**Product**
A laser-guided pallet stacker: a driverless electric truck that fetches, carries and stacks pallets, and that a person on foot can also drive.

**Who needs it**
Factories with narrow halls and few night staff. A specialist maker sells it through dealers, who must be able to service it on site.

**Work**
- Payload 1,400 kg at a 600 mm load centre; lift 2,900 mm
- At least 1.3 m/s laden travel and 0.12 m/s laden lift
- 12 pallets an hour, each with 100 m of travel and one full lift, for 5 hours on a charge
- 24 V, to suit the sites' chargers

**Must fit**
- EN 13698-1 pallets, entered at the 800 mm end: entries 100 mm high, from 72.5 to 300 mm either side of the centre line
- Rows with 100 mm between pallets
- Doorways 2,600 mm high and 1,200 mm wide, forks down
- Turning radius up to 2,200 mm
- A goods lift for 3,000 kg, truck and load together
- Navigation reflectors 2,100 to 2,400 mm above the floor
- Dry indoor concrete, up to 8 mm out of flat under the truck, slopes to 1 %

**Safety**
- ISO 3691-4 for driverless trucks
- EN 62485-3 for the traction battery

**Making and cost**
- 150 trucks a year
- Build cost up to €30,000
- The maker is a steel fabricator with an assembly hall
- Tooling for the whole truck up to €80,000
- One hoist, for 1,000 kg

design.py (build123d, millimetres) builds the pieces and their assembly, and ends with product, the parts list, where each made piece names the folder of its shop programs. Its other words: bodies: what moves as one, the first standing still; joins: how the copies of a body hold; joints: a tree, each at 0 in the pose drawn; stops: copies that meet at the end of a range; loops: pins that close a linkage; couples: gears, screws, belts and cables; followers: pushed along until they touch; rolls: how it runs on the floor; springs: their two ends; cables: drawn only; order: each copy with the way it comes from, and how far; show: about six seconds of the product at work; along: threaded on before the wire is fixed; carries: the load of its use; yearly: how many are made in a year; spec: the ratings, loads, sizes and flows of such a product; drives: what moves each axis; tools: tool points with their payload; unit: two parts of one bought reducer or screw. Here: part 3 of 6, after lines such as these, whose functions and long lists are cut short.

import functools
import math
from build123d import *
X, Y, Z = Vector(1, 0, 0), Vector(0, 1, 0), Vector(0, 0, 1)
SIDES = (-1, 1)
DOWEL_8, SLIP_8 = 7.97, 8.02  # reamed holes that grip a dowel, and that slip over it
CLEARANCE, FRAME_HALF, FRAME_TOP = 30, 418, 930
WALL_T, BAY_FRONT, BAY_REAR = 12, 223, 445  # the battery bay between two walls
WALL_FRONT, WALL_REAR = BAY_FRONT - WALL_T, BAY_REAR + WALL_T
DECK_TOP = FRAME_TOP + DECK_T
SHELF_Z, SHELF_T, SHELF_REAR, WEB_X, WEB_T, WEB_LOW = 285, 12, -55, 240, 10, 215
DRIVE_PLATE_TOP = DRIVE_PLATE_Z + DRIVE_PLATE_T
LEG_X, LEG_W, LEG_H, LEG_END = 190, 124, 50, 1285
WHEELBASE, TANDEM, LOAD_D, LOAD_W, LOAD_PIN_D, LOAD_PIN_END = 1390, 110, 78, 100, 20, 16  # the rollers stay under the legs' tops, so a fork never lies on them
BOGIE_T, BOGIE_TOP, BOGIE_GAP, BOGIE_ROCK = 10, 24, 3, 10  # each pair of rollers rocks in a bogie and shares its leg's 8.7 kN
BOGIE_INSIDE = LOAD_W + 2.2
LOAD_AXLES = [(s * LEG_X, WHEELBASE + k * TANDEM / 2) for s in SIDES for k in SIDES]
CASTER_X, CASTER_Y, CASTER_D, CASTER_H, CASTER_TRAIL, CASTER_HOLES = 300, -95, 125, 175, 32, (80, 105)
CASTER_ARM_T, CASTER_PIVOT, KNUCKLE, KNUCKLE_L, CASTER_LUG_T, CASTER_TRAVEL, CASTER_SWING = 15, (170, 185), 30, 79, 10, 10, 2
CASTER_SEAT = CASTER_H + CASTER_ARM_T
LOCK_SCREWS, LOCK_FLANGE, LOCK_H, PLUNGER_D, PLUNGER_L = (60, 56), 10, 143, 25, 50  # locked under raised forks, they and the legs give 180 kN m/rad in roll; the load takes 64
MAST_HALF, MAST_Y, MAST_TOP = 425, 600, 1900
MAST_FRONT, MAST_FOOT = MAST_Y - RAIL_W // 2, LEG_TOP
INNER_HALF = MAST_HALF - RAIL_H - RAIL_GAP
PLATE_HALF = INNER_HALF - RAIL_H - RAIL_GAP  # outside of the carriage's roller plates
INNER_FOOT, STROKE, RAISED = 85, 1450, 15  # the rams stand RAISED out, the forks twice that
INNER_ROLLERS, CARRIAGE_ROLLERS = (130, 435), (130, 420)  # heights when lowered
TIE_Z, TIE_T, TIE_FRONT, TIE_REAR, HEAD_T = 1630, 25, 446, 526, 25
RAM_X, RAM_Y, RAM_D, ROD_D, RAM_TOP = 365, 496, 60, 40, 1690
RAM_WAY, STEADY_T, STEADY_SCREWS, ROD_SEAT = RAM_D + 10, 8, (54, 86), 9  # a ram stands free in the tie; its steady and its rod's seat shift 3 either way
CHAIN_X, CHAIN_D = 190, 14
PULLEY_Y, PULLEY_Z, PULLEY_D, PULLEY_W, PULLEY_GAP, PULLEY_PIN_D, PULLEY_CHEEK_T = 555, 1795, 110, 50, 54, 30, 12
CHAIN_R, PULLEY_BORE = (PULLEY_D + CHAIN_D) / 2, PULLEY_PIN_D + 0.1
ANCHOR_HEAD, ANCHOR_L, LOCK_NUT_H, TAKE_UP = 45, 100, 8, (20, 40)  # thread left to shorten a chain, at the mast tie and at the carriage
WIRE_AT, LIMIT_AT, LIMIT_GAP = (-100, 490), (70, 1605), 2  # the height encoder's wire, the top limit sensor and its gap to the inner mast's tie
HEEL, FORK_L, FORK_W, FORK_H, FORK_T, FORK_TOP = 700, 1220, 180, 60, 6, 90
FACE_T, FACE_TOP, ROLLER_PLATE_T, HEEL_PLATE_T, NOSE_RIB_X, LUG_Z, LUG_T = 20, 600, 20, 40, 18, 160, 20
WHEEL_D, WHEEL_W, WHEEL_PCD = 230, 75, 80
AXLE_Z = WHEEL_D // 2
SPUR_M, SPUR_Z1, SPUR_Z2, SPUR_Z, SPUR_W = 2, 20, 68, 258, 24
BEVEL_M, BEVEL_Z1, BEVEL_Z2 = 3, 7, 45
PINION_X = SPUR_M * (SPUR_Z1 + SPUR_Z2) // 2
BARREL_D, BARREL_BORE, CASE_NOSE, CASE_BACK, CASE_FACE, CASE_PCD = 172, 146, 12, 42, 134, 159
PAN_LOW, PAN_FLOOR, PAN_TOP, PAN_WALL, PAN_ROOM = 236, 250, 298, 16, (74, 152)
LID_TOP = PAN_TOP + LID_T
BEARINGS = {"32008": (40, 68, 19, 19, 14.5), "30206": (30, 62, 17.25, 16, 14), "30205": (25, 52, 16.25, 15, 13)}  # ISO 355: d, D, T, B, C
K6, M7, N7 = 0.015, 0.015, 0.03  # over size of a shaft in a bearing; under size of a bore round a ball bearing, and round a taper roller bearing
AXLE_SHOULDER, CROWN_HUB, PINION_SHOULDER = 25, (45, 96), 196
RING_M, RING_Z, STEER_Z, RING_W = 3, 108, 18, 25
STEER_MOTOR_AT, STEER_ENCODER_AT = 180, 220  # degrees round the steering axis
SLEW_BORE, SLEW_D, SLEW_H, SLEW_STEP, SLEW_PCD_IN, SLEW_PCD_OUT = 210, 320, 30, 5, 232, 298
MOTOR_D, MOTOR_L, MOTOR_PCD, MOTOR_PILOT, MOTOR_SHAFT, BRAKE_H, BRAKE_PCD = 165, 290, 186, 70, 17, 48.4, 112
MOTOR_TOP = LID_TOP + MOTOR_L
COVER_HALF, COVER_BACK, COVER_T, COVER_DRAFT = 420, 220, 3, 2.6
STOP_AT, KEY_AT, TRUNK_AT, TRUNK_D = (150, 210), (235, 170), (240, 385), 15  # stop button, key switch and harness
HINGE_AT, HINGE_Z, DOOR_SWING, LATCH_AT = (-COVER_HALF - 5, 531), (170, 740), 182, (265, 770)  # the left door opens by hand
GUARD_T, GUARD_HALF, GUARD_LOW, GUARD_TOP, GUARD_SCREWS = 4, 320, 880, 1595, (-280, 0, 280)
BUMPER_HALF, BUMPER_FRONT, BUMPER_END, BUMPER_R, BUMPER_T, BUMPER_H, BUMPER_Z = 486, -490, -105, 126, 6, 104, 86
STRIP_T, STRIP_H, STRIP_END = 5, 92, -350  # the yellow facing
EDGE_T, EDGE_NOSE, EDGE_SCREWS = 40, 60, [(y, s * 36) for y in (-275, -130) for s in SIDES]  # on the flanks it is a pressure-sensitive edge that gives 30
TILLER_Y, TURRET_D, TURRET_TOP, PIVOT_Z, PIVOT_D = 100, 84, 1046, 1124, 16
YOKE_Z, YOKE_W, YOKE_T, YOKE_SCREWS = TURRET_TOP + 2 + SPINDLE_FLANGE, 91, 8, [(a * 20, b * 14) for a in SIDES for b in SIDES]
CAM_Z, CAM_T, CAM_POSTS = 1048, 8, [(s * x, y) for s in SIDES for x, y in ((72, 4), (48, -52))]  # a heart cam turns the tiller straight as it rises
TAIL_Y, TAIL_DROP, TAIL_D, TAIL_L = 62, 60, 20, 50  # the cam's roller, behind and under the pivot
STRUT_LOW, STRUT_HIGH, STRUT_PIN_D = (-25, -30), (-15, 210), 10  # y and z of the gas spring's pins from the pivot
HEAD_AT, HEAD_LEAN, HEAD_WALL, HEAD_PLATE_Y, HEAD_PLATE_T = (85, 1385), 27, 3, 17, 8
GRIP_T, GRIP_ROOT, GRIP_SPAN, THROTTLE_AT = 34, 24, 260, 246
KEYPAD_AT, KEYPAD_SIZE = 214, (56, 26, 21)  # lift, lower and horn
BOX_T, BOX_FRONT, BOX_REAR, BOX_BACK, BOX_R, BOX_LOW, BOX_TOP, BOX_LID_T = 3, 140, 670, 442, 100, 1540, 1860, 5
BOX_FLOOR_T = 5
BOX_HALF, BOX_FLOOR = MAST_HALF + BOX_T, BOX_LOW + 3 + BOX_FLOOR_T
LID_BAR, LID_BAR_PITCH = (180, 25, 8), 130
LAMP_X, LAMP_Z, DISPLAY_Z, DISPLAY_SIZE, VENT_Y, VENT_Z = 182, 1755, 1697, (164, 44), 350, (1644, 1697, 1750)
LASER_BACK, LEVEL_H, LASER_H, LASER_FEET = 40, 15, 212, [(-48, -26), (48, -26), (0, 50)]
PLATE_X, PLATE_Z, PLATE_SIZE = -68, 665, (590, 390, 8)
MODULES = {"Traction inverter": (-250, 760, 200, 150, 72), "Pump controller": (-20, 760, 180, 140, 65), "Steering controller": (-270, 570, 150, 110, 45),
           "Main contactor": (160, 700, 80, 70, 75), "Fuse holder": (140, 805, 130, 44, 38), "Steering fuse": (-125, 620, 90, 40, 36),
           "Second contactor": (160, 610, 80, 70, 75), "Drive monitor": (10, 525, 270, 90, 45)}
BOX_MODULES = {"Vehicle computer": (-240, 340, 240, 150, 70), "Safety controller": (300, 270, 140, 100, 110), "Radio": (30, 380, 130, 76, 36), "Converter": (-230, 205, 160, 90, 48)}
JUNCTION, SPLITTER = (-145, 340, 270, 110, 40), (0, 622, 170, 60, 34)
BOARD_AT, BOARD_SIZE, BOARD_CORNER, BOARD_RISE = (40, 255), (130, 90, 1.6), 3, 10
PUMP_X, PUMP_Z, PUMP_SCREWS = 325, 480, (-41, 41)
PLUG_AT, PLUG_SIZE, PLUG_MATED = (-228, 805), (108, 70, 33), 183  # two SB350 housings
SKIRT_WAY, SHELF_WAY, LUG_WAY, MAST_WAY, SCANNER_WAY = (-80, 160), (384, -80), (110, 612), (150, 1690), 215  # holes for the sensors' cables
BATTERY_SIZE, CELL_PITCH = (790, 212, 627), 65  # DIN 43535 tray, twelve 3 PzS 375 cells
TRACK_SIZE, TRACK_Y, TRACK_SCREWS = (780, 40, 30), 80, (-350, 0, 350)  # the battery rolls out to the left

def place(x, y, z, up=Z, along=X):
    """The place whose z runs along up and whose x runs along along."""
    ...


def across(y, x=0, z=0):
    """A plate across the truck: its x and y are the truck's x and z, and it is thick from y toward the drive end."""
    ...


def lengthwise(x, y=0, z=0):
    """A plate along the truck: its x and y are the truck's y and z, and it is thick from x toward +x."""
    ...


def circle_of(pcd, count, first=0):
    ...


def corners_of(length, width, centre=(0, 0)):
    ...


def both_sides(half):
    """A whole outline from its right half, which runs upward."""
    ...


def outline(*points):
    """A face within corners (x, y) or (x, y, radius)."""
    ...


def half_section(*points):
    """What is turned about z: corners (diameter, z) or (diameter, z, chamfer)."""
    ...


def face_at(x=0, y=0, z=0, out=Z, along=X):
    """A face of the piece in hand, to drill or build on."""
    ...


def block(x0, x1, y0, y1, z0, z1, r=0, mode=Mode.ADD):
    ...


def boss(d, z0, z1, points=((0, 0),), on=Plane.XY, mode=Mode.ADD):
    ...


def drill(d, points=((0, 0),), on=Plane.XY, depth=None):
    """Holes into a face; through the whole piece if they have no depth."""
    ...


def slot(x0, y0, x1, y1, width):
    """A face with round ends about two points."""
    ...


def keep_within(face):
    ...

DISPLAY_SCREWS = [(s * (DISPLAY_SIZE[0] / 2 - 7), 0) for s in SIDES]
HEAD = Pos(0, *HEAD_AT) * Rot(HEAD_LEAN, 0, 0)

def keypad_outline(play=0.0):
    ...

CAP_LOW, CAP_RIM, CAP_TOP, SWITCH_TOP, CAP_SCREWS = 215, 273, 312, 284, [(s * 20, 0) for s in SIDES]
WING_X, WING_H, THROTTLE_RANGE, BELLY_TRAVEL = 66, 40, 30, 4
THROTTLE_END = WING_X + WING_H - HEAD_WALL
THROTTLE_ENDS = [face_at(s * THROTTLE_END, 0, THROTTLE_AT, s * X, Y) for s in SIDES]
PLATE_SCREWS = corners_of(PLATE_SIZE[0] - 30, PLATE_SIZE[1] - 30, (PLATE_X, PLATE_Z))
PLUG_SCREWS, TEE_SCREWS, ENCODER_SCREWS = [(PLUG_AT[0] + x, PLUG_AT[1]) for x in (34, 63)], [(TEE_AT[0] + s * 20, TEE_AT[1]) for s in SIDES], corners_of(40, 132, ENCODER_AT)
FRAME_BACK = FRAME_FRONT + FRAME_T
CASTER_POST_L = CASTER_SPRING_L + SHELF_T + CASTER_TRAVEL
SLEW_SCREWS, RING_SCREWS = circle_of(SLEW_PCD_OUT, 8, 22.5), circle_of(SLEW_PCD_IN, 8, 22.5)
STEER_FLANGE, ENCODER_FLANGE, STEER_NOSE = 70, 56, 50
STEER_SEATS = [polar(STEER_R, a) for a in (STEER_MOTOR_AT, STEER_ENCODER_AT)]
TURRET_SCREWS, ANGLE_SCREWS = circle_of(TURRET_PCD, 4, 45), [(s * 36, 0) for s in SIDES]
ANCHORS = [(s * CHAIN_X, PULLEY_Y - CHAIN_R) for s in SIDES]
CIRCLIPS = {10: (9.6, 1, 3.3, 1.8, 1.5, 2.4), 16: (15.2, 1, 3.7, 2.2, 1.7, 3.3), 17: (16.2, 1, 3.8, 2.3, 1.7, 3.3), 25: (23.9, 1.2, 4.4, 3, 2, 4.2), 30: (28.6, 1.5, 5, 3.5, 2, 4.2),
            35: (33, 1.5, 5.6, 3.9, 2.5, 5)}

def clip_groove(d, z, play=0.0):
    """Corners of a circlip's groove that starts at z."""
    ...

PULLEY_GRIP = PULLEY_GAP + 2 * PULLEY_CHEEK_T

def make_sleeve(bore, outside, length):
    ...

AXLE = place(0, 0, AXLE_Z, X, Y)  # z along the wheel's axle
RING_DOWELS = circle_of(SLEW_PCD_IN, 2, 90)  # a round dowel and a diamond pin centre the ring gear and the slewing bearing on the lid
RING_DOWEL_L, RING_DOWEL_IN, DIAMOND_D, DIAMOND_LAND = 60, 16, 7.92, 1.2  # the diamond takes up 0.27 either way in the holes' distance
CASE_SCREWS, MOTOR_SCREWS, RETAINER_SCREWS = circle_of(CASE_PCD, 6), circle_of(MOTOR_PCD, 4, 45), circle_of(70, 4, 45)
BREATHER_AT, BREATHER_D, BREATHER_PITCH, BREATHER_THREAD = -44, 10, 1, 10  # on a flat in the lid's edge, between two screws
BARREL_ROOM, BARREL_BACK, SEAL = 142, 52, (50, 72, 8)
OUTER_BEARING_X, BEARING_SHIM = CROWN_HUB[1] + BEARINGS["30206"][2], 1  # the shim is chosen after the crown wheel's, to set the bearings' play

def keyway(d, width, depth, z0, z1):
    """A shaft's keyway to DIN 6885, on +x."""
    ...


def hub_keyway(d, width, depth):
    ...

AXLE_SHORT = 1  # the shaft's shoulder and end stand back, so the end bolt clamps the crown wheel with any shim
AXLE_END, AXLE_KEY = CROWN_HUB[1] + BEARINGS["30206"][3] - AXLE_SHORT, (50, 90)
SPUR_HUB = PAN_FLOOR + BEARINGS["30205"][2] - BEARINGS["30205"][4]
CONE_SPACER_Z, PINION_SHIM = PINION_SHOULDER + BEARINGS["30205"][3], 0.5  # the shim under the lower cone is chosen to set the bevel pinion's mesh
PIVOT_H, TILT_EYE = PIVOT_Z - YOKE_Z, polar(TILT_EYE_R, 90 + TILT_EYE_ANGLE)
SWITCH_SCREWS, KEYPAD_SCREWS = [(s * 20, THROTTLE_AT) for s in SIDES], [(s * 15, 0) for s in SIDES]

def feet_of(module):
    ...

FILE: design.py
def make_controller_plate():
    with BuildPart() as plate:
        block(PLATE_X - PLATE_SIZE[0] / 2, PLATE_X + PLATE_SIZE[0] / 2, PLATE_Z - PLATE_SIZE[1] / 2, PLATE_Z + PLATE_SIZE[1] / 2, 0, PLATE_SIZE[2], 10)
        drill(9, PLATE_SCREWS)
        drill(5, [foot for module in MODULES.values() for foot in feet_of(module)])
    return plate.part


BOARD_HOLES = corners_of(BOARD_SIZE[0] - 10, BOARD_SIZE[1] - 10)
BOARD_PLUGS = {"supply": (-42, 36), "bus": (-10, 36), "display": (30, 36), "sounder": (-36, -36), "left lamp": (0, -36), "right lamp": (36, -36)}


def make_box_floor():
    with BuildPart() as plate:
        extrude(outline(*both_sides([(MAST_HALF, BOX_FRONT + BOX_T, BOX_R - BOX_T), (MAST_HALF, BOX_BACK - BOX_T)])), BOX_FLOOR_T)
        drill(4, [foot for module in BOX_MODULES.values() for foot in feet_of(module)])
        drill(3, [(BOARD_AT[0] + x, BOARD_AT[1] + y) for x, y in BOARD_HOLES])
        drill(25.3, [TRUNK_AT])
    return plate.part


def make_box_back():
    with BuildPart() as plate:
        block(-MAST_HALF, MAST_HALF, BOX_FLOOR - BOX_FLOOR_T, BOX_TOP - BOX_LID_T, 0, BOX_T)
        drill(6.6, [(x, GUARD_TOP - 20) for x in GUARD_SCREWS])
        drill(12, [LIMIT_AT, MAST_WAY])
    return plate.part


def make_lid_bar():
    with BuildPart() as bar:
        block(-LID_BAR[0] / 2, LID_BAR[0] / 2, -LID_BAR[1] / 2, LID_BAR[1] / 2, 0, LID_BAR[2])
        drill(6, [(s * LID_BAR_PITCH / 2, 0) for s in SIDES])
    return bar.part


def make_levelling_sleeve():
    return make_sleeve(6.5, 16, LEVEL_H)


def make_interface_board():
    with BuildPart() as board:
        block(-BOARD_SIZE[0] / 2, BOARD_SIZE[0] / 2, -BOARD_SIZE[1] / 2, BOARD_SIZE[1] / 2, 0, BOARD_SIZE[2], BOARD_CORNER)
        drill(3.2, BOARD_HOLES)
    return board.part


# Standard parts

def hexagon(af, z0, z1, mode=Mode.ADD):
    extrude(Pos(0, 0, z0) * outline(*circle_of(af / math.cos(math.pi / 6), 6)), z1 - z0, dir=Z, mode=mode)


@functools.cache
def cap_screw(d, length):
    """ISO 4762"""
    head, key = {3: (5.5, 2.5), 4: (7, 3), 5: (8.5, 4), 6: (10, 5), 8: (13, 6), 10: (16, 8), 12: (18, 10)}[d]
    with BuildPart() as screw:
        revolve(half_section((0, -length), (d, -length, 0.5), (d, 0), (head, 0), (head, d, 0.1 * d), (0, d)))
        hexagon(key, 0.45 * d, d, Mode.SUBTRACT)
    return screw.part


@functools.cache
def button_screw(d, length):
    """ISO 7380"""
    head, key = {4: (7.6, 2.5), 5: (9.5, 3), 6: (10.5, 4), 8: (14, 5)}[d]
    with BuildPart() as screw:
        revolve(half_section((0, -length), (d, -length, 0.5), (d, 0), (head, 0), (head, 0.08 * d), (0.85 * head, 0.27 * d), (1.25 * key, 0.55 * d), (0, 0.55 * d)))
        hexagon(key, 0.15 * d, d, Mode.SUBTRACT)
    return screw.part


@functools.cache
def flat_screw(d, length):
    """ISO 10642"""
    with BuildPart() as screw:
        revolve(half_section((0, -length), (d, -length, 0.5), (d, -0.62 * d), (2.24 * d, 0), (0, 0)))
        hexagon(0.6 * d, -0.4 * d, 0, Mode.SUBTRACT)
    return screw.part


@functools.cache
def hex_bolt(d, length):
    """ISO 4017"""
    with BuildPart() as bolt:
        revolve(half_section((0, -length), (d, -length, 0.6), (d, 0), (0, 0)))
        hexagon({10: 16, 12: 18}[d], 0, {10: 6.4, 12: 7.5}[d])
    return bolt.part


@functools.cache
def nut(d, af, height):
    with BuildPart() as part:
        hexagon(af, 0, height)
        drill(d)
    return part.part


@functools.cache
def ring(bore, outside, height):
    with BuildPart() as part:
        boss(outside, 0, height)
        if bore:
            drill(bore)
    return part.part


@functools.cache
def circlip(d):
    """DIN 471"""
    groove, t, lug, width, hole, gap = CIRCLIPS[d]
    inner, ear = groove / 2, gap / 2 + hole
    with BuildPart() as clip:
        with BuildSketch() as flat:
            with Locations((0, 0.2 * width)):
                Circle(inner + 0.8 * width)
            with Locations(*[(s * ear, -0.6 * inner) for s in SIDES]):
                Rectangle(2 * hole, inner + lug, align=(Align.CENTER, Align.MAX))
            Circle(inner + lug, mode=Mode.INTERSECT)
            Circle(inner, mode=Mode.SUBTRACT)
            Rectangle(gap, inner + 2 * lug, align=(Align.CENTER, Align.MAX), mode=Mode.SUBTRACT)
            fillet(flat.vertices(), 0.15 * width)
        extrude(flat.sketch, t)
        drill(hole, [(s * ear, -math.sqrt((inner + lug - hole) ** 2 - ear ** 2)) for s in SIDES])
    return clip.part


def bore_circlip():
    """DIN 472, 62 x 2"""
    outer, lug, width, hole, gap = 32.5, 7.3, 5.5, 2.5, 8.1
    reach, ear = outer - lug + hole, gap / 2 + hole
    turn = math.asin(ear / reach)
    with BuildPart() as clip:
        with BuildSketch() as flat:
            Circle(outer + width)
            with Locations((0, -0.2 * width)):
                Circle(outer - 0.8 * width, mode=Mode.SUBTRACT)
            with Locations(Rot(0, 0, math.degrees(turn)) * Pos(-gap / 4, -outer)):
                Rectangle(2 * hole + gap / 2, 2 * lug)
            mirror(about=Plane.YZ)
            Circle(outer, mode=Mode.INTERSECT)
            Rectangle(gap, 2 * outer, align=(Align.CENTER, Align.MAX), mode=Mode.SUBTRACT)
            fillet(flat.vertices(), 0.2 * width)
        extrude(flat.sketch, 2)
        drill(hole, [(s * ear, -reach * math.cos(turn)) for s in SIDES])
    return clip.part


@functools.cache
def key(d, width, height, depth, length):
    """DIN 6885 A, placed in the keyway of a shaft along z."""
    with BuildPart() as part:
        extrude(slot((width - length) / 2, 0, (length - width) / 2, 0, width), height, dir=Z)
        chamfer(part.faces().filter_by(Axis.Z).edges(), 0.3)
    return place(d / 2 - depth, 0, length / 2, X, Z) * part.part


def spring_pin():
    """ISO 8752, 5 x 40"""
    with BuildPart() as pin:
        revolve(half_section((3, -40), (4, -40), (5, -39), (5, -1), (4, 0), (3, 0)))
        block(-0.3, 0.3, -5, 0, -40, 0, mode=Mode.SUBTRACT)
    return pin.part


def diamond_pin():
    """A round shank, and a head that bears only on two lands along x."""
    land, waist = (DIAMOND_D / 2, DIAMOND_LAND / 2), DIAMOND_LAND / 2 + DIAMOND_D / 2 * math.tan(math.radians(30))
    with BuildPart() as pin:
        revolve(half_section((0, RING_DOWEL_IN), (DIAMOND_D, RING_DOWEL_IN), (DIAMOND_D, RING_DOWEL_L, 1), (0, RING_DOWEL_L)))
        keep_within(outline((0, -waist), (land[0], -land[1]), land, (0, waist), (-land[0], land[1]), (-land[0], -land[1])))
        revolve(half_section((0, 0), (8, 0, 0.5), (8, RING_DOWEL_IN), (0, RING_DOWEL_IN)))
    return pin.part


def set_screw():
    """ISO 4026, M3 x 4"""
    with BuildPart() as screw:
        boss(3, -4, 0)
        hexagon(1.5, -2, 0, Mode.SUBTRACT)
    return screw.part


@functools.cache
def standoff(d, af, length, stud):
    with BuildPart() as part:
        hexagon(af, 0, length)
        boss(d, -stud, 0)
        drill(d, on=face_at(z=length), depth=min(length - 3, 12))
    return part.part


def ball_bearing_ring(bore, outside, width, outer):
    middle = bore + 0.32 * (outside - bore)
    return ring(middle + 0.06, outside, width) if outer else ring(bore, middle, width)


RACE_ANGLE = 13.856
TAPER_ROLLERS = {"32008": (6.6, 22, 12.358, -114.304, 126.157), "30206": (7.5, 16, 11.927, -100.123, 111.295), "30205": (6.3, 16, 11.921, -82.886, 93.196)}  # diameter, count, lean, apex, distance from it


def taper_cup(name):
    """The outer ring of a taper roller bearing, its back on z = 0."""
    _, outside, _, _, width = BEARINGS[name]
    race = lambda z: 0.08 + 2 * (z - TAPER_ROLLERS[name][3]) * math.tan(math.radians(RACE_ANGLE))
    with BuildPart() as cup:
        revolve(Plane.XZ * outline((race(0) / 2, 0), (outside / 2, 0, 1), (outside / 2, width), (race(width) / 2, width)))
    return cup.part


def taper_cone(name):
    """Its inner ring with the rollers and their cage."""
    (d, outside, total, width, _), (roller, count, lean, apex, along) = BEARINGS[name], TAPER_ROLLERS[name]
    taper, length, low, high = math.radians(RACE_ANGLE - lean), 0.68 * width, total - 0.87 * width, total - 0.19 * width
    r0, r1 = [(z - apex) * math.tan(math.radians(lean) - taper) + 0.05 for z in (low, high)]
    cage, flare = (d + outside) / 4 + 0.2 * roller, 0.41 * width * math.tan(math.radians(lean))
    with BuildPart() as cone:
        with Locations((0, 0, (low + high) / 2)):
            Cone(cage - flare, cage + flare, 0.82 * width)
            Cone(cage - flare - 0.12 * roller, cage + flare - 0.12 * roller, 0.82 * width, mode=Mode.SUBTRACT)
        with Locations(*[Rot(0, 0, 360 * k / count) * Pos(0, 0, apex) * Rot(0, lean, 0) * Pos(0, 0, along) for k in range(count)]):
            Cone((along - length / 2) * math.tan(taper), (along + length / 2) * math.tan(taper), length)
        revolve(Plane.XZ * outline((d / 2, total - width), (r0 + 0.12 * roller, total - width), (r0 + 0.12 * roller, low), (r0, low), (r1, high), (r1 + 0.35 * roller, high),
                                   (r1 + 0.35 * roller, total), (d / 2, total, 1)))
    return cone.part


def shaft_seal():
    d, outside, width = SEAL
    with BuildPart() as seal:
        revolve(half_section((d + 3, 0), (outside, 0), (outside, width), (outside - 4, width), (outside - 4, 2), (d + 6, 2), (d + 6, 7), (d, 7), (d, 5.5)))
    return seal.part


def o_ring():
    """140 x 3, as it lies squeezed in its groove."""
    with BuildPart() as part:
        revolve(half_section((141.2, 0.2, 0.8), (BARREL_BORE, 0.2, 0.8), (BARREL_BORE, 3.8, 0.8), (141.2, 3.8, 0.8)))
    return part.part


def oil_plug():
    with BuildPart() as plug:
        revolve(half_section((0, -12), (14, -12, 0.8), (14, 0), (19, 0), (19, 3), (0, 3)))
        hexagon(6, -4, 3, Mode.SUBTRACT)
    return plug.part


def breather():
    with BuildPart() as plug:
        revolve(half_section((0, -8), (BREATHER_D, -8, 0.6), (BREATHER_D, 0), (12, 0), (12, 9, 2), (0, 9)))
        hexagon(14, 0, 5)
        boss(5, -8, 5, mode=Mode.SUBTRACT)
    return plug.part


def flanged_bush():
    with BuildPart() as bush:
        revolve(half_section((PIVOT_D, -YOKE_T), (PIVOT_D + 2, -YOKE_T), (PIVOT_D + 2, 0), (24, 0), (24, 0.95), (PIVOT_D, 0.95)))
    return bush.part


def cable_gland(d, bore):
    """For a thread of d x 1.5."""
    with BuildPart() as gland:
        hexagon(d + 4, 0, 6)
        revolve(half_section((0, -0.44 * d), (d, -0.44 * d), (d, 10), (d + 4, 10), (d + 4, d - 1), (d - 3, d + 5), (0, d + 5)))
        drill(bore + 0.2)
    return gland.part


def grommet(t, hole=12, bore=8):
    """Pushed into a hole in a plate of thickness t, which lies under z = 0."""
    with BuildPart() as part:
        revolve(half_section((bore, -t - 3, 0.4), (hole - 1, -t - 3), (hole + 1.2, -t - 0.8), (hole + 1.2, -t), (hole, -t), (hole, 0), (hole + 4, 0), (hole + 4, 2, 0.8), (bore, 2, 0.4)))
    return part.part


def shoulder_screw(d, length, thread, thread_l):
    """ISO 7379"""
    head, height, key = {10: (16, 7, 5), 12: (18, 9, 6)}[d]
    with BuildPart() as screw:
        revolve(half_section((0, -thread_l), (thread, -thread_l, 0.6), (thread, 0), (d, 0), (d, length), (head, length), (head, length + height, 1), (0, length + height)))
        hexagon(key, length + height - key + 1, length + height, Mode.SUBTRACT)
    return screw.part


def spherical_washers():
    """DIN 6319 C and G for M12, drawn as one"""
    with BuildPart() as pair:
        revolve(half_section((13, 0), (24, 0), (24, ROD_SEAT - 6), (36, ROD_SEAT - 6), (36, ROD_SEAT), (14.2, ROD_SEAT), (14.2, ROD_SEAT - 4), (13, ROD_SEAT - 4)))
    return pair.part


def bulkhead_union():
    """ISO 8434-1 12L; the wall lies under z = 0."""
    with BuildPart() as union:
        hexagon(24, 0, 10)
        boss(18, -33, 21)
        drill(10)
    return union.part


# Bought units

def make_load_roller():
    seat = 47 - M7  # for two 6204 bearings
    with BuildPart() as roller:
        revolve(half_section((seat, 0), (LOAD_D, 0, 3), (LOAD_D, LOAD_W, 3), (seat, LOAD_W), (seat, LOAD_W - 14), (41, LOAD_W - 14), (41, 14), (seat, 14)))
    return roller.part


CHAIN_PIN_D, CHAIN_PIN_Z, ANCHOR_W = 5.94, ANCHOR_HEAD - 9, 24  # ISO 4347, LH1034


def make_chain_anchor():
    """An M16 bolt whose comb takes the three inner plates of a BL534 chain, so that the pin is in six-fold shear."""
    with BuildPart() as anchor:
        revolve(half_section((0, -ANCHOR_L), (16, -ANCHOR_L, 1.5), (16, 0), (0, 0)))
        block(-ANCHOR_W / 2, ANCHOR_W / 2, -9, 9, 0, ANCHOR_HEAD)
        for x in (-5, 0, 5):
            block(x - 1.3, x + 1.3, -10, 10, ANCHOR_HEAD - 20, ANCHOR_HEAD, mode=Mode.SUBTRACT)
        drill(CHAIN_PIN_D + 0.04, [(0, CHAIN_PIN_Z)], Plane.YZ)
    return anchor.part


def make_chain_pin():
    with BuildPart() as pin:
        revolve(half_section((0, -2), (9, -2), (9, 0), (CHAIN_PIN_D, 0), (CHAIN_PIN_D, ANCHOR_W + 4, 0.5), (0, ANCHOR_W + 4)))
        drill(1.6, [(0, ANCHOR_W + 1.6)], Plane.YZ)
    return pin.part


def make_split_pin():
    """With its eye, and its legs spread."""
    with BuildPart() as pin:
        boss(1.5, -4, 4, on=Plane.YZ)
        boss(3.2, -0.75, 0.75, [(-4.8, 0)])
        block(3.3, 4.1, -3, 3, -0.75, 0.75)
    return pin.part


def make_roller_track():
    """Its sixteen rollers turn freely, and are drawn as one with their channel"""
    length, width, height = TRACK_SIZE
    with BuildPart() as track:
        block(-length / 2, length / 2, -width / 2, width / 2, 0, height - 6)
        block(-length / 2, length / 2, 3 - width / 2, width / 2 - 3, 3, height, mode=Mode.SUBTRACT)
        axles = [(50 * (k - 7.5), height - 12.5) for k in range(16)]
        boss(25, 4 - width / 2, width / 2 - 4, axles, Plane.XZ)
        boss(8, 1 - width / 2, width / 2 - 1, axles, Plane.XZ)
        drill(6.6, [(x, 0) for x in TRACK_SCREWS])
    return track.part


def make_hinge_pin():
    """The lower half of a weld-on hinge; its tail lies on the mast's gusset."""
    with BuildPart() as half:
        boss(12, 0, 40)
        block(0, -FRAME_HALF - HINGE_AT[0], -5, 5, 0, 40)
        boss(6, 40, 70)
    return half.part


def make_hinge_socket():
    """The upper half; its tail lies on the door."""
    with BuildPart() as half:
        boss(12, 40.05, 80)
        block(1, -COVER_HALF - HINGE_AT[0], -24, 0, 40.05, 80)
        boss(6.1, 40, 70.5, mode=Mode.SUBTRACT)
    return half.part


def make_latch_housing():
    with BuildPart() as housing:
        revolve(half_section((12.1, -13.9), (22, -13.9), (22, 0), (28, 0), (28, 4, 1), (12.1, 4)))
    return housing.part


def make_latch_knob():
    with BuildPart() as knob:
        revolve(half_section((0, -14), (12, -14), (12, 4.05), (24, 4.05), (24, 8, 1), (0, 8)))
        block(-4, 4, -18, 18, 8, 20, 3)
        block(-4, 4, -4, 4, -17.8, -14)
        drill(5, on=face_at(z=-17.8, out=-Z), depth=10)
    return knob.part


def make_latch_tongue():
    with BuildPart() as tongue:
        block(-10, 40, -10, 10, -18, -14, 8)
        block(-4.05, 4.05, -4.05, 4.05, -18, -14, mode=Mode.SUBTRACT)
    return tongue.part


def make_safety_edge():
    """A rubber profile with a contact strip on an aluminium rail, whose back is hollow; x is the truck's y."""
    with BuildPart() as edge:
        section = outline((-STRIP_H / 2, 0), (-26, 0), (-26, 4), (26, 4), (26, 0), (STRIP_H / 2, 0), (STRIP_H / 2, EDGE_T, 10), (-STRIP_H / 2, EDGE_T, 10))
        extrude(Plane.YZ.offset(STRIP_END + 2) * section, BUMPER_END - STRIP_END - 2, dir=X)
        keep_within(Plane.XZ * outline((STRIP_END + 2, 0), (BUMPER_END, 0), (BUMPER_END, EDGE_T), (STRIP_END + EDGE_NOSE, EDGE_T), (STRIP_END + 2, 12)))
        drill(5.5, EDGE_SCREWS)
        drill(11, EDGE_SCREWS, face_at(z=EDGE_T), EDGE_T - 4)
    return edge.part

def make_caster_plate():
    with BuildPart() as plate:
        block(-54, 54, -68, 68, CASTER_H - 8, CASTER_H, 10)
        revolve(half_section((0, 134), (44, 134), (44, 141), (30, 141), (30, 155), (90, 155), (90, CASTER_H - 8), (0, CASTER_H - 8)))
        drill(11, corners_of(*CASTER_HOLES))
    return plate.part


def make_caster_fork():
    with BuildPart() as fork:
        boss(96, 141.05, 154.95)
        for x in (-39, 31):
            extrude(Plane.YZ.offset(x) * outline((-26, 142), (CASTER_TRAIL - 22, 40, 18), (CASTER_TRAIL + 24, 40, 18), (26, 142)), 8, dir=X)
        boss(20, -43, 43, [(CASTER_TRAIL, CASTER_D / 2)], Plane.YZ)
        drill(30.1, on=face_at(z=156), depth=16)
    return fork.part


def make_caster_wheel():
    with BuildPart() as wheel:
        revolve(half_section((20.06, -30.9), (57, -30.9), (57, -8), (95, -8), (95, -25), (CASTER_D, -25, 3), (CASTER_D, 25, 3), (95, 25), (95, 8), (57, 8), (57, 30.9), (20.06, 30.9)))
    return wheel.part


LOCK_Z, PLUNGER_Z = SHELF_Z + SHELF_T, CASTER_TRAVEL + 5 + 6.4  # the plunger rests on the bolt over the post's washer


def make_caster_lock():
    """A bell over the caster's post, a cylinder with its own sprung oil store, and the coil of its seat valve."""
    bell, bore = PLUNGER_Z + CASTER_TRAVEL + 4, PLUNGER_Z + PLUNGER_L + CASTER_TRAVEL
    with BuildPart() as lock:
        revolve(half_section((48, 0), (60, 0), (60, bore + 12, 2), (36, bore + 12), (36, LOCK_H, 2), (0, LOCK_H), (0, bore), (PLUNGER_D + 0.05, bore), (PLUNGER_D + 0.05, bell), (48, bell)))
        block(-40, 40, -38, 38, 0, LOCK_FLANGE, 8)
        drill(48, on=face_at(out=-Z), depth=bell)
        drill(9, corners_of(*LOCK_SCREWS))
    return lock.part


def make_lock_plunger():
    with BuildPart() as plunger:
        revolve(half_section((0, 0), (PLUNGER_D, 0, 1), (PLUNGER_D, PLUNGER_L, 1), (0, PLUNGER_L)))
    return plunger.part


def make_wheel_centre():
    half = WHEEL_W / 2
    with BuildPart() as centre:
        revolve(half_section((45, -22), (168, -22), (172, -half), (190, -half), (190, half), (176, half), (170, -8), (45, -8)))
        drill(13, circle_of(WHEEL_PCD, 5))
    return centre.part


def make_tyre():
    half = WHEEL_W / 2
    with BuildPart() as tyre:
        revolve(half_section((190, -half), (WHEEL_D, -half, 5), (WHEEL_D, half, 5), (190, half)))
    return tyre.part


BEVEL_R, BEVEL_SLOPE, BEVEL_FACE = BEVEL_M * BEVEL_Z2 / 2, BEVEL_Z1 / BEVEL_Z2, 20


def make_crown_wheel():
    """Its teeth are drawn up to the pitch cone"""
    cone = lambda r: (2 * r, PINION_X - r * BEVEL_SLOPE - 0.1)
    with BuildPart() as crown:
        revolve(half_section((40, CROWN_HUB[0]), (54, CROWN_HUB[0], 1), (54, 60), (2 * BEVEL_R, 60, 2), cone(BEVEL_R), cone(BEVEL_R - BEVEL_FACE), (2 * (BEVEL_R - BEVEL_FACE), 72), (56, 72),
                             (56, CROWN_HUB[1] - 6), (46, CROWN_HUB[1]), (40, CROWN_HUB[1])))
        with PolarLocations(BEVEL_R - BEVEL_FACE / 2, BEVEL_Z2), Locations(Pos(0, 0, 80) * Rot(0, 0, 25)):
            Box(BEVEL_FACE + 8, 3.6, 12, mode=Mode.SUBTRACT)
        hub_keyway(40, 12, 3.3)
    return crown.part


SPUR_KEY = (SPUR_Z - 2, SPUR_Z + 18)


def make_bevel_pinion():
    cone = lambda r: (2 * r * BEVEL_SLOPE - 0.2, AXLE_Z + r)
    top, shoulder = SPUR_Z + SPUR_W - 0.5, PINION_SHOULDER - PINION_SHIM
    with BuildPart() as pinion:
        revolve(half_section((0, AXLE_Z + BEVEL_R - BEVEL_FACE), cone(BEVEL_R - BEVEL_FACE), cone(BEVEL_R + 1), (36, PINION_SHOULDER - 5), (36, shoulder), (25 + K6, shoulder),
                             (25 + K6, SPUR_HUB - 1), (24.98, SPUR_HUB),
                             (24.98, top, 1), (0, top)))
        with PolarLocations(10, BEVEL_Z1), Locations(Pos(0, 0, AXLE_Z + BEVEL_R - BEVEL_FACE / 2) * Rot(15, 9, 0)):
            Box(8, 3, BEVEL_FACE + 2, mode=Mode.SUBTRACT)
        keyway(25, 8, 4, *SPUR_KEY)
        drill(10, on=face_at(z=top), depth=24)
    return pinion.part


SLEW_RACE = (SLEW_BORE + SLEW_D) / 2


def make_slewing_inner_ring():
    with BuildPart() as race:
        revolve(half_section((SLEW_BORE, 0), (SLEW_RACE - 1, 0), (SLEW_RACE - 1, 11), (SLEW_RACE + 12, 17.5), (SLEW_RACE - 1, 24), (SLEW_RACE - 1, SLEW_H), (SLEW_BORE, SLEW_H)))
        drill(9, RING_SCREWS)
        drill(SLIP_8, RING_DOWELS)
    return race.part


def make_slewing_outer_ring():
    with BuildPart() as race:
        revolve(half_section((SLEW_RACE + 1, SLEW_STEP), (SLEW_D, SLEW_STEP, 1), (SLEW_D, SLEW_STEP + SLEW_H, 1), (SLEW_RACE + 1, SLEW_STEP + SLEW_H), (SLEW_RACE + 1, 23.05),
                             (SLEW_RACE + 12.1, 17.5), (SLEW_RACE + 1, 11.95)))
        drill(10, SLEW_SCREWS)
    return race.part


BRAKE_SCREWS, PULSE_SCREWS, HUB_SCREW = circle_of(BRAKE_PCD, 3, 90), [(s * 38, 0) for s in SIDES], 30
MOTOR_STUDS, MOTOR_STUD_Y = (-28, 0, 28), 99


def make_traction_motor():
    with BuildPart() as motor:
        revolve(half_section((20.1, -5), (MOTOR_PILOT - 0.05, -5, 1), (MOTOR_PILOT - 0.05, 0), (MOTOR_PCD + 18, 0), (MOTOR_PCD + 18, 14, 1), (MOTOR_D - 5, 14), (MOTOR_D - 5, 55),
                             (MOTOR_D, 55), (MOTOR_D, MOTOR_L - 50),
                             (MOTOR_D - 5, MOTOR_L - 50), (MOTOR_D - 5, MOTOR_L, 6), (20.1, MOTOR_L)))
        with PolarLocations(MOTOR_D / 2, 24, 7.5), Locations((0, 0, MOTOR_L / 2)):
            Box(8, 7, MOTOR_L - 130, mode=Mode.SUBTRACT)
        block(-45, 45, 60, 112, MOTOR_L - 48, MOTOR_L - 14, 5)
        boss(8, MOTOR_L - 14, MOTOR_L + 6, [(x, MOTOR_STUD_Y) for x in MOTOR_STUDS])  # U, V and W
        drill(9, MOTOR_SCREWS)
        drill(6, BRAKE_SCREWS, face_at(z=MOTOR_L), 15)
    return motor.part


PINION_LOW = SPUR_Z - LID_TOP


def make_motor_shaft():
    top, shoulder = MOTOR_L + BRAKE_H + 36, PINION_LOW + SPUR_W + 2
    with BuildPart() as shaft:
        revolve(half_section((0, PINION_LOW - 4), (MOTOR_SHAFT, PINION_LOW - 4, 0.6), *clip_groove(MOTOR_SHAFT, PINION_LOW - 1.1), (MOTOR_SHAFT, shoulder), (20, shoulder), (20, top, 1),
                             (0, top)))
        keyway(MOTOR_SHAFT, 5, 3, PINION_LOW + 3, PINION_LOW + 23)
        keyway(20, 6, 3.5, MOTOR_L + 3, MOTOR_L + 17)
    return shaft.part


def make_brake_body():
    with BuildPart() as brake:
        revolve(half_section((35, 9.1), (127, 9.1), (127, 16), (122, 16), (122, 16.4), (128, 16.4), (128, BRAKE_H, 1.3), (35, BRAKE_H)))
        boss(10, 0, 10, BRAKE_SCREWS)
        drill(6.4, BRAKE_SCREWS)
        drill(4, PULSE_SCREWS, face_at(z=BRAKE_H), 10)
    return brake.part


def make_brake_disc():
    with BuildPart() as disc:
        revolve(half_section((20, 0.05), (100, 0.05), (100, 9), (34, 9), (34, 20), (20, 20)))
        hub_keyway(20, 6, 2.8)
    return disc.part


def make_shaft_encoder(bore):
    """A hollow-shaft encoder with two feet; its hub is a piece of its own."""
    with BuildPart() as case:
        extrude(slot(-36, 0, 36, 0, 18), 3)
        revolve(half_section((0, 0), (58, 0), (58, 26, 2), (0, 26)))
        boss(12, 24, 42, [(0, 14)], Plane.XZ)
        drill(bore + 8.1)
        drill(4.5, PULSE_SCREWS if bore == 20 else ANGLE_SCREWS)
    return case.part


def make_encoder_hub(bore):
    with BuildPart() as hub:
        boss(bore + 8, 1, HUB_SCREW + 4)
        drill(bore)
        drill(3, on=face_at(bore / 2 + 4, 0, HUB_SCREW, X, Y), depth=6)
    return hub.part


def make_steering_unit(flange, hole, rows):
    """A flanged unit over a steering pinion; rows are (diameter, height) of its outside."""
    with BuildPart() as unit:
        block(-flange / 2 - 9, flange / 2 + 9, -flange / 2 - 9, flange / 2 + 9, 0, 10, 8)
        boss(STEER_NOSE - 0.05, -48, 0)
        for d, top in rows:
            boss(d, 10, top)
        drill(22.1, on=face_at(out=-Z, z=-48), depth=50)
        drill(hole, corners_of(flange, flange))
    return unit.part


STEER_LOW, STEER_ROWS = LID_TOP - DRIVE_PLATE_TOP, [(78, 105), (74, 235), (56, 265)]


def make_steering_shaft():
    with BuildPart() as shaft:
        revolve(half_section((0, STEER_LOW + 0.5), (22, STEER_LOW + 0.5, 1), (22, STEER_LOW + RING_W + 3), (30, STEER_LOW + RING_W + 3), (30, -48.1), (22, -48.1), (22, 0), (0, 0)))
        keyway(22, 6, 3.5, STEER_LOW + 4, STEER_LOW + 24)
        drill(10, on=face_at(out=-Z, z=STEER_LOW + 0.5), depth=20)
    return shaft.part


PISTON_Z, PISTON_H, RAM_PORT = 30, 40, face_at(RAM_D / 2 - 2, 0, 16, X, Z)


def make_ram_barrel():
    """It stands on a small boss, and can lean to its steady."""
    top, gland = RAM_TOP - MAST_FOOT, PISTON_Z + PISTON_H + STROKE
    with BuildPart() as barrel:
        revolve(half_section((0, 0), (30, 0), (30, 2), (RAM_D, 2, 1), (RAM_D, top, 2), (ROD_D + 0.1, top), (ROD_D + 0.1, gland), (50, gland), (50, PISTON_Z), (0, PISTON_Z)))
        block(RAM_D / 2 - 2, RAM_D, -15, 15, 4, 28, mode=Mode.SUBTRACT)
        drill(16, on=RAM_PORT, depth=14)  # M16 x 1.5 port
        drill(12, on=face_at(out=-Z), depth=22)
    return barrel.part


def make_burst_valve():
    """A banjo elbow on the ram's port; its outlet is on +x."""
    with BuildPart() as valve:
        block(-11, 11, -11, 11, 0, 22, 3)
        boss(16, -12, 0)
        boss(17, 10, 36, [(0, 11)], Plane.YZ)
    return valve.part


ROD_L = MAST_TOP - HEAD_T - ROD_SEAT - MAST_FOOT - PISTON_Z


def make_ram_rod():
    with BuildPart() as rod:
        revolve(half_section((0, 0), (49.9, 0), (49.9, PISTON_H), (ROD_D, PISTON_H), (ROD_D, ROD_L, 1), (0, ROD_L)))
        drill(12, on=face_at(z=ROD_L), depth=26)
    return rod.part


PUMP_AXIS, PUMP_TOP, PUMP_STUDS = -72, 285, [(s * 28, -97) for s in SIDES]
TIE_BOLTS = corners_of(100, 100, (0, PUMP_AXIS))


def make_valve_block():
    """The middle of the power unit; its back is on y = 0."""
    with BuildPart() as valves:
        block(-60, 60, -140, 0, -35, 35)
        boss(38, 140, 200, [(25, 0)], Plane.XZ)  # lowering valve
        boss(22, 140, 166, [(-25, 0)], Plane.XZ)  # relief valve
        boss(22, -70, -60, [(-105, 0)], Plane.YZ)  # G3/8 port
        drill(10, [(x, 0) for x in PUMP_SCREWS], face_at(out=Y), 20)
        drill(6.6, TIE_BOLTS)
    return valves.part


def make_pump_motor():
    with BuildPart() as motor:
        revolve(Pos(0, PUMP_AXIS, 35) * half_section((0, 0), (110, 0), (110, 18), (125, 22), (125, 190), (129, 190), (129, 232, 8), (0, 232)), Axis((0, PUMP_AXIS, 0), Z))
        block(-60, 60, PUMP_AXIS - 60, PUMP_AXIS + 60, 35, 45, 8)
        boss(8, 267, PUMP_TOP, PUMP_STUDS)
        drill(6.6, TIE_BOLTS)
    return motor.part


def make_oil_tank():
    with BuildPart() as tank:
        block(-60, 60, -255, -10, -265, -35, 14)  # the rams take 3.6 l of its 5.5
        block(-57, 57, -252, -13, -262, -50, 11, Mode.SUBTRACT)
        drill(6, TIE_BOLTS, face_at(z=-35), 13)
        boss(24, -35, -21, [(-28, -158)])  # filler and breather
    return tank.part


def make_tee_block():
    with BuildPart() as tee:
        block(-32, 32, -25, 25, 0, 40, 3)
        for out, at in ((Y, (0, 25)), (-X, (-32, -10)), (X, (32, -10))):
            boss(22, 0, 12, on=face_at(*at, 26, out, Z))
        drill(6.6, [(s * 20, 0) for s in SIDES])
    return tee.part


def make_wire_encoder():
    with BuildPart() as encoder:
        block(-30, 30, -76, 76, 0, 4, 6)
        block(-45, 45, -52, 52, 0, 62, 16)
        boss(58, -95, -45, [(0, 33)], Plane.YZ)
        boss(14, 52, 72, on=face_at(0, 0, WIRE_AT[1] - WALL_REAR, Y))
        drill(6.6, corners_of(40, 132))
    return encoder.part


def make_battery_tray():
    length, width, height = BATTERY_SIZE
    with BuildPart() as tray:
        block(-length / 2, length / 2, -width / 2, width / 2, 0, height, 4)
        block(5 - length / 2, length / 2 - 5, 7 - width / 2, width / 2 - 7, 5, height, mode=Mode.SUBTRACT)
        drill(25, [(0, height - 24)], Plane.YZ)  # lifting eyes
    return tray.part


CELL_TOP, CELL_POST, CELL_X = 570, 62, [(k - 5.5) * CELL_PITCH for k in range(12)]


def make_battery_cells():
    """Twelve cells, linked in series."""
    with BuildPart() as cells:
        for x in CELL_X:
            block(x - CELL_PITCH / 2 + 0.2, x + CELL_PITCH / 2 - 0.2, -99, 99, 5, CELL_TOP, 5)
        boss(24, CELL_TOP, CELL_TOP + 14, [(x, s * CELL_POST) for x in CELL_X for s in SIDES])
        boss(34, CELL_TOP, CELL_TOP + 26, [(x, 0) for x in CELL_X])  # filler caps
        for k, x in enumerate(CELL_X[:-1]):
            extrude(Pos(x, SIDES[1 - k % 2] * CELL_POST, CELL_TOP + 14) * slot(0, 0, CELL_PITCH, 0, 28), 16, dir=Z)
    return cells.part


PLUG_LAP = PLUG_SIZE[0] - PLUG_MATED / 2  # the two like housings reach this far past the middle; drawn as a mouth and a tongue


def plug_tongue(mode=Mode.ADD):
    _, width, height = PLUG_SIZE
    block(-PLUG_LAP, PLUG_LAP, 4 - width / 2, width / 2 - 4, 4, height - 4, mode=mode)


def make_battery_socket():
    """The truck's half, which is screwed down."""
    _, width, height = PLUG_SIZE
    with BuildPart() as half:
        block(-PLUG_LAP, PLUG_MATED / 2, -width / 2, width / 2, 0, height, 3)
        plug_tongue(Mode.SUBTRACT)
        drill(6.6, [(x - PLUG_AT[0], 0) for x, _ in PLUG_SCREWS])
    return half.part


def make_battery_plug():
    """The battery's half. Its sprung contacts hold it, and it pulls off toward the left door, 98 away."""
    _, width, height = PLUG_SIZE
    with BuildPart() as half:
        block(-PLUG_MATED / 2, -PLUG_LAP, -width / 2, width / 2, 0, height, 3)
        plug_tongue()
    return half.part


def make_module(size, hole, studs=0, plugs=1, fins=False):
    """A boxed electrical unit on a foot plate, with power studs and plugs on its top."""
    _, _, length, width, height = size
    roof = height - 14
    with BuildPart() as unit:
        block(-length / 2, length / 2, -width / 2, width / 2, 0, 4, 4)
        block(14 - length / 2, length / 2 - 14, 2 - width / 2, width / 2 - 2, 0, roof, 5)
        if studs:
            boss(12, roof, height, [(x, width / 2 - 16) for x in stud_row(size, studs)])
        for k in range(plugs):
            x = PLUG_PITCH * (k - (plugs - 1) / 2)
            block(x - 13, x + 13, 8 - width / 2, 22 - width / 2, roof, height, 2)
        for x in range(24 - length // 2, length // 2 - 24, 12) if fins else ():
            block(x, x + 4, 32 - width / 2, width / 2 - 32 + 24 * (not studs), roof, roof + 8)
        drill(hole, corners_of(length - 14, width - 14))
    return unit.part


PLUG_PITCH, SOCKETS = 34, [22 * k for k in range(-5, 6)]
FEED_WAYS = (-10, 20)  # the junction box's inlet, and its outlet for the drives


def make_junction_box():
    _, _, length, width, height = JUNCTION
    with BuildPart() as box:
        add(make_module(JUNCTION, 4.5, plugs=0))
        block(14 - length / 2, length / 2 - 14, 2 - width / 2, width / 2 - 2, 0, height, 5)
        boss(15, width / 2 - 2, width / 2 + 10, [(x, height / 2) for x in SOCKETS], Plane.XZ)
        boss(26, length / 2 - 14, length / 2 + 10, [(20, height / 2)], Plane.YZ)  # the harness
        boss(24, 14 - length / 2, -length / 2 - 6, [(y, height / 2) for y in FEED_WAYS], Plane.YZ)
    return box.part


def make_drive_monitor():
    size = MODULES["Drive monitor"]
    with BuildPart() as monitor:
        add(make_module(size, 5.5, plugs=0))
        boss(15, size[4] - 14, size[4], [(x, 0) for x in SOCKETS])
    return monitor.part


def stud_row(size, count):
    return [(size[2] - 50) * (k / (count - 1) - 0.5) for k in range(count)]


def make_panel_device(rows, behind):
    """A device for a 22 mm hole: rows are (diameter, height) of what stands before the panel."""
    with BuildPart() as device:
        revolve(half_section((0, -16), (22, -16), (22, 0), *rows, (0, rows[-1][1])))
        boss(19, -behind, -16)
    return device.part


def make_stop_button():
    with BuildPart() as body:
        revolve(Plane.XZ * outline((0, -13), (11, -13), (11, 0), (14.75, 0), (14.75, 11, 1.2), (9.17, 11), (9.17, 5), (0, 5)))
    return body.part


def make_stop_head():
    with BuildPart() as head:
        revolve(Plane.XZ * outline((0, 10.2), (9.02, 10.2), (9.02, 20), (20, 20, 1.5), (20, 39, 9.5), (0, 39)))
    return head.part


def make_stop_nut():
    with BuildPart() as part:
        boss(29, -8, -2)
        drill(2.9, circle_of(29, 12))
        drill(22)
    return part.part


def make_stop_contacts():
    with BuildPart() as contacts:
        block(-14.75, 14.75, -14.75, 14.75, -19, -13, 2)
        for side in SIDES:
            block(*sorted((side * 0.15, side * 9.85)), -19, 19, -47, -19)
        for x, y in corners_of(10, 38):
            block(x - 2.25, x + 2.25, y - 6, y + 6, -41.25, -36.75, mode=Mode.SUBTRACT)  # the wire goes in here
        boss(6.5, -47, -44, corners_of(10, 28), mode=Mode.SUBTRACT)
        boss(5.5, -46, -44, corners_of(10, 28))
    return contacts.part


def make_key_switch():
    with BuildPart() as switch:
        add(make_panel_device([(30, 0), (30, 12, 2), (18, 12), (18, 18)], 50))
        block(-1.2, 1.2, -11, 11, 18, 40)
    return switch.part


def make_aerial():
    with BuildPart() as aerial:
        revolve(half_section((0, -14), (12, -14), (12, 0), (30, 0), (30, 10), (22, 16), (18, 52, 5), (0, 52)))
    return aerial.part


def make_display():
    with BuildPart() as display:
        block(-DISPLAY_SIZE[0] / 2, DISPLAY_SIZE[0] / 2, -DISPLAY_SIZE[1] / 2, DISPLAY_SIZE[1] / 2, 0, 5, 5)
        block(-65, 65, -16, 16, -30, 0, 3)
        block(-62, 62, -14, 14, 4, 5, 2, Mode.SUBTRACT)
        drill(4.5, DISPLAY_SCREWS)
    return display.part


def make_barrel_sensor(d, length):
    """Its face is on z = 0."""
    with BuildPart() as sensor:
        revolve(half_section((0, -length - 10), (0.6 * d, -length - 10), (0.6 * d, -length), (d, -length), (d, 0, 0.5), (0, 0)))
    return sensor.part


def make_keypad():
    """Three sealed keys."""
    with BuildPart() as keypad:
        extrude(keypad_outline(), KEYPAD_SIZE[2])
        boss(14, KEYPAD_SIZE[2], KEYPAD_SIZE[2] + 2, [(18 * k, 0) for k in (-1, 0, 1)])
        drill(4, KEYPAD_SCREWS, face_at(out=-Z), 10)
    return keypad.part


def make_tiller_switch():
    """Throttle sensor and belly contact in one case."""
    with BuildPart() as unit:
        block(-35, 35, -HEAD_PLATE_Y, HEAD_PLATE_Y, 226, SWITCH_TOP - BELLY_TRAVEL, 3)
        block(-28.05, 28.05, -8.05, 8.05, SWITCH_TOP - 20 - BELLY_TRAVEL, SWITCH_TOP, mode=Mode.SUBTRACT)
        drill(10.05, [(0, THROTTLE_AT)], Plane.YZ)
        drill(5, [(x, -z) for x, z in SWITCH_SCREWS], face_at(y=HEAD_PLATE_Y, out=Y), 10)
    return unit.part


def make_throttle_shaft():
    with BuildPart() as shaft:
        boss(10, -THROTTLE_END, THROTTLE_END, [(0, THROTTLE_AT)], Plane.YZ)
        for side, end in zip(SIDES, THROTTLE_ENDS):
            block(*sorted((side * 64, side * THROTTLE_END)), 4, 6, 230, 260, mode=Mode.SUBTRACT)
            drill(4, on=end, depth=10)
    return shaft.part


def make_belly_plunger():
    with BuildPart() as plunger:
        block(-28, 28, -8, 8, SWITCH_TOP - 20, SWITCH_TOP)
        drill(4, CAP_SCREWS, face_at(z=SWITCH_TOP), 12)
    return plunger.part


STRUT_L = math.dist(STRUT_LOW, STRUT_HIGH)


def make_strut_rod():
    with BuildPart() as rod:
        boss(18, -4, 4, on=Plane.YZ)
        revolve(half_section((0, 6), (7.9, 6), (7.9, 110), (15, 110), (15, 118), (0, 118)))
        drill(STRUT_PIN_D + 0.1, on=Plane.YZ)
    return rod.part


def make_strut_tube():
    with BuildPart() as tube:
        revolve(half_section((8, 100), (18, 100, 1), (18, STRUT_L - 18, 2), (7, STRUT_L - 18), (7, STRUT_L - 6), (0, STRUT_L - 6), (0, 186), (15.1, 186), (15.1, 106), (8, 106)))
        boss(18, -4, 4, [(0, STRUT_L)], Plane.YZ)
        drill(STRUT_PIN_D + 0.1, [(0, STRUT_L)], Plane.YZ)
    return tube.part


# Places

def on(frame, points=((0, 0),), z=0, flip=False):
    """Places at points of a frame, z above it; flipped, they look the other way."""
    return [frame * Pos(x, y, z) * Rot(180 * flip, 0, 0) for x, y in points]


FLOOR, MAST, LIFT = Pos(), Pos(0, 0, RAISED), Pos(0, 0, 2 * RAISED)
FRONT_WALL, REAR_WALL, FRAME, DECK = across(BAY_FRONT), across(WALL_REAR), across(FRAME_BACK), Pos(0, 0, DECK_TOP)
STUBS = [lift * place(s * x, MAST_Y, z, s * X, Y) for lift, x, zs in ((MAST, INNER_HALF, INNER_ROLLERS), (LIFT, PLATE_HALF, CARRIAGE_ROLLERS)) for s in SIDES for z in zs]
PULLEYS = [MAST * lengthwise(s * CHAIN_X, PULLEY_Y, PULLEY_Z) for s in SIDES]
PULLEY_PINS = [MAST * place(s * (CHAIN_X - PULLEY_GRIP / 2), PULLEY_Y, PULLEY_Z, s * X, s * Y) for s in SIDES]  # they go in from the middle
LOAD_ROLLERS = [lengthwise(x - LOAD_W / 2, y, LOAD_D / 2) for x, y in LOAD_AXLES]
LOAD_BEARINGS = [roller * Pos(0, 0, z) for roller in LOAD_ROLLERS for z in (0, LOAD_W - 14)]
RAMS = [place(s * RAM_X, RAM_Y, MAST_FOOT, Z, -s * X) for s in SIDES]
BOGIES = [lengthwise(s * LEG_X, WHEELBASE, LOAD_D / 2) for s in SIDES]
BOGIE_PLATES = [bogie * Pos(0, 0, z) for bogie in BOGIES for z in (-BOGIE_INSIDE / 2 - BOGIE_T, BOGIE_INSIDE / 2)]
CASTERS, CASTER_PIVOTS = [Pos(s * CASTER_X, CASTER_Y) for s in SIDES], [lengthwise(s * CASTER_X, *CASTER_PIVOT) for s in SIDES]
LOCKS = [caster * Pos(0, 0, LOCK_Z) for caster in CASTERS]
STEADIES = [place(s * RAM_X, RAM_Y, TIE_Z - STEADY_T, Z, -s * X) for s in SIDES]
STEADY_SEATS = [spot for steady in STEADIES for spot in on(steady, [(x, 0) for x in STEADY_SCREWS], flip=True)]
PIVOTS = [lengthwise(0, TILLER_Y, PIVOT_Z), *CASTER_PIVOTS]  # the tiller and the casters' arms turn on the same pin
FORKS = [LIFT * place(s * LEG_X, HEEL, FORK_TOP, -Z, -X) for s in SIDES]
CHAIN_SEATS = [Pos(x, y, TIE_Z + TIE_T) for x, y in ANCHORS] + [LIFT * Pos(s * CHAIN_X, PULLEY_Y + CHAIN_R, LUG_Z + LUG_T) for s in SIDES]
CHAIN_ENDS = [seat * Pos(0, 0, LOCK_NUT_H + TAKE_UP[k // 2]) for k, seat in enumerate(CHAIN_SEATS)]
PINION = Pos(PINION_X, 0) * Rot(0, 0, 180 / SPUR_Z2)
PINION_BEARINGS = [Pos(PINION_X, 0, PINION_SHOULDER + BEARINGS["30205"][2]) * Rot(180, 0, 0), Pos(PINION_X, 0, PAN_FLOOR - BEARINGS["30205"][4])]
INNER_BEARING, OUTER_BEARING = AXLE * Pos(0, 0, AXLE_SHOULDER), AXLE * Pos(0, 0, OUTER_BEARING_X) * Rot(180, 0, 0)
MOTOR, BRAKE = Pos(0, 0, LID_TOP), Pos(0, 0, MOTOR_TOP)
STEER_SHAFTS = [Pos(*seat, DRIVE_PLATE_TOP) * Rot(0, 0, a + 180 / STEER_Z) for seat, a in zip(STEER_SEATS, (STEER_MOTOR_AT, STEER_ENCODER_AT))]
WASHERS = [AXLE * Pos(0, 0, AXLE_END + AXLE_SHORT), PINION * Pos(0, 0, SPUR_Z + SPUR_W), *[shaft * Pos(0, 0, STEER_LOW) * Rot(180, 0, 0) for shaft in STEER_SHAFTS],
           *[caster * Pos(0, 0, CASTER_SEAT + CASTER_POST_L) for caster in CASTERS]]
TURRET, YOKE = Pos(0, TILLER_Y, DECK_TOP), Pos(0, TILLER_Y, YOKE_Z)
PULSES, ANGLES = BRAKE * Pos(0, 0, BRAKE_H), place(0, TILLER_Y, FRAME_TOP, -Z)  # the encoders of the traction motor and the tiller
TAIL, CAM = place(0, TILLER_Y + TAIL_Y, PIVOT_Z - TAIL_DROP, -Z), Pos(0, TILLER_Y, CAM_Z)
TILT_SWITCH = place(-YOKE_W / 2, TILLER_Y + TILT_EYE[0], PIVOT_Z + TILT_EYE[1], -X, Y)
STRUT_PINS = [Vector(0, TILLER_Y + y, PIVOT_Z + z) for y, z in (STRUT_LOW, STRUT_HIGH)]
STRUT_WAY = (STRUT_PINS[1] - STRUT_PINS[0]).normalized()
HEAD_PLATE = HEAD * across(HEAD_PLATE_Y + HEAD_PLATE_T)
KEYPAD = HEAD_PLATE * Pos(0, KEYPAD_AT) * Rot(180, 0, 0)
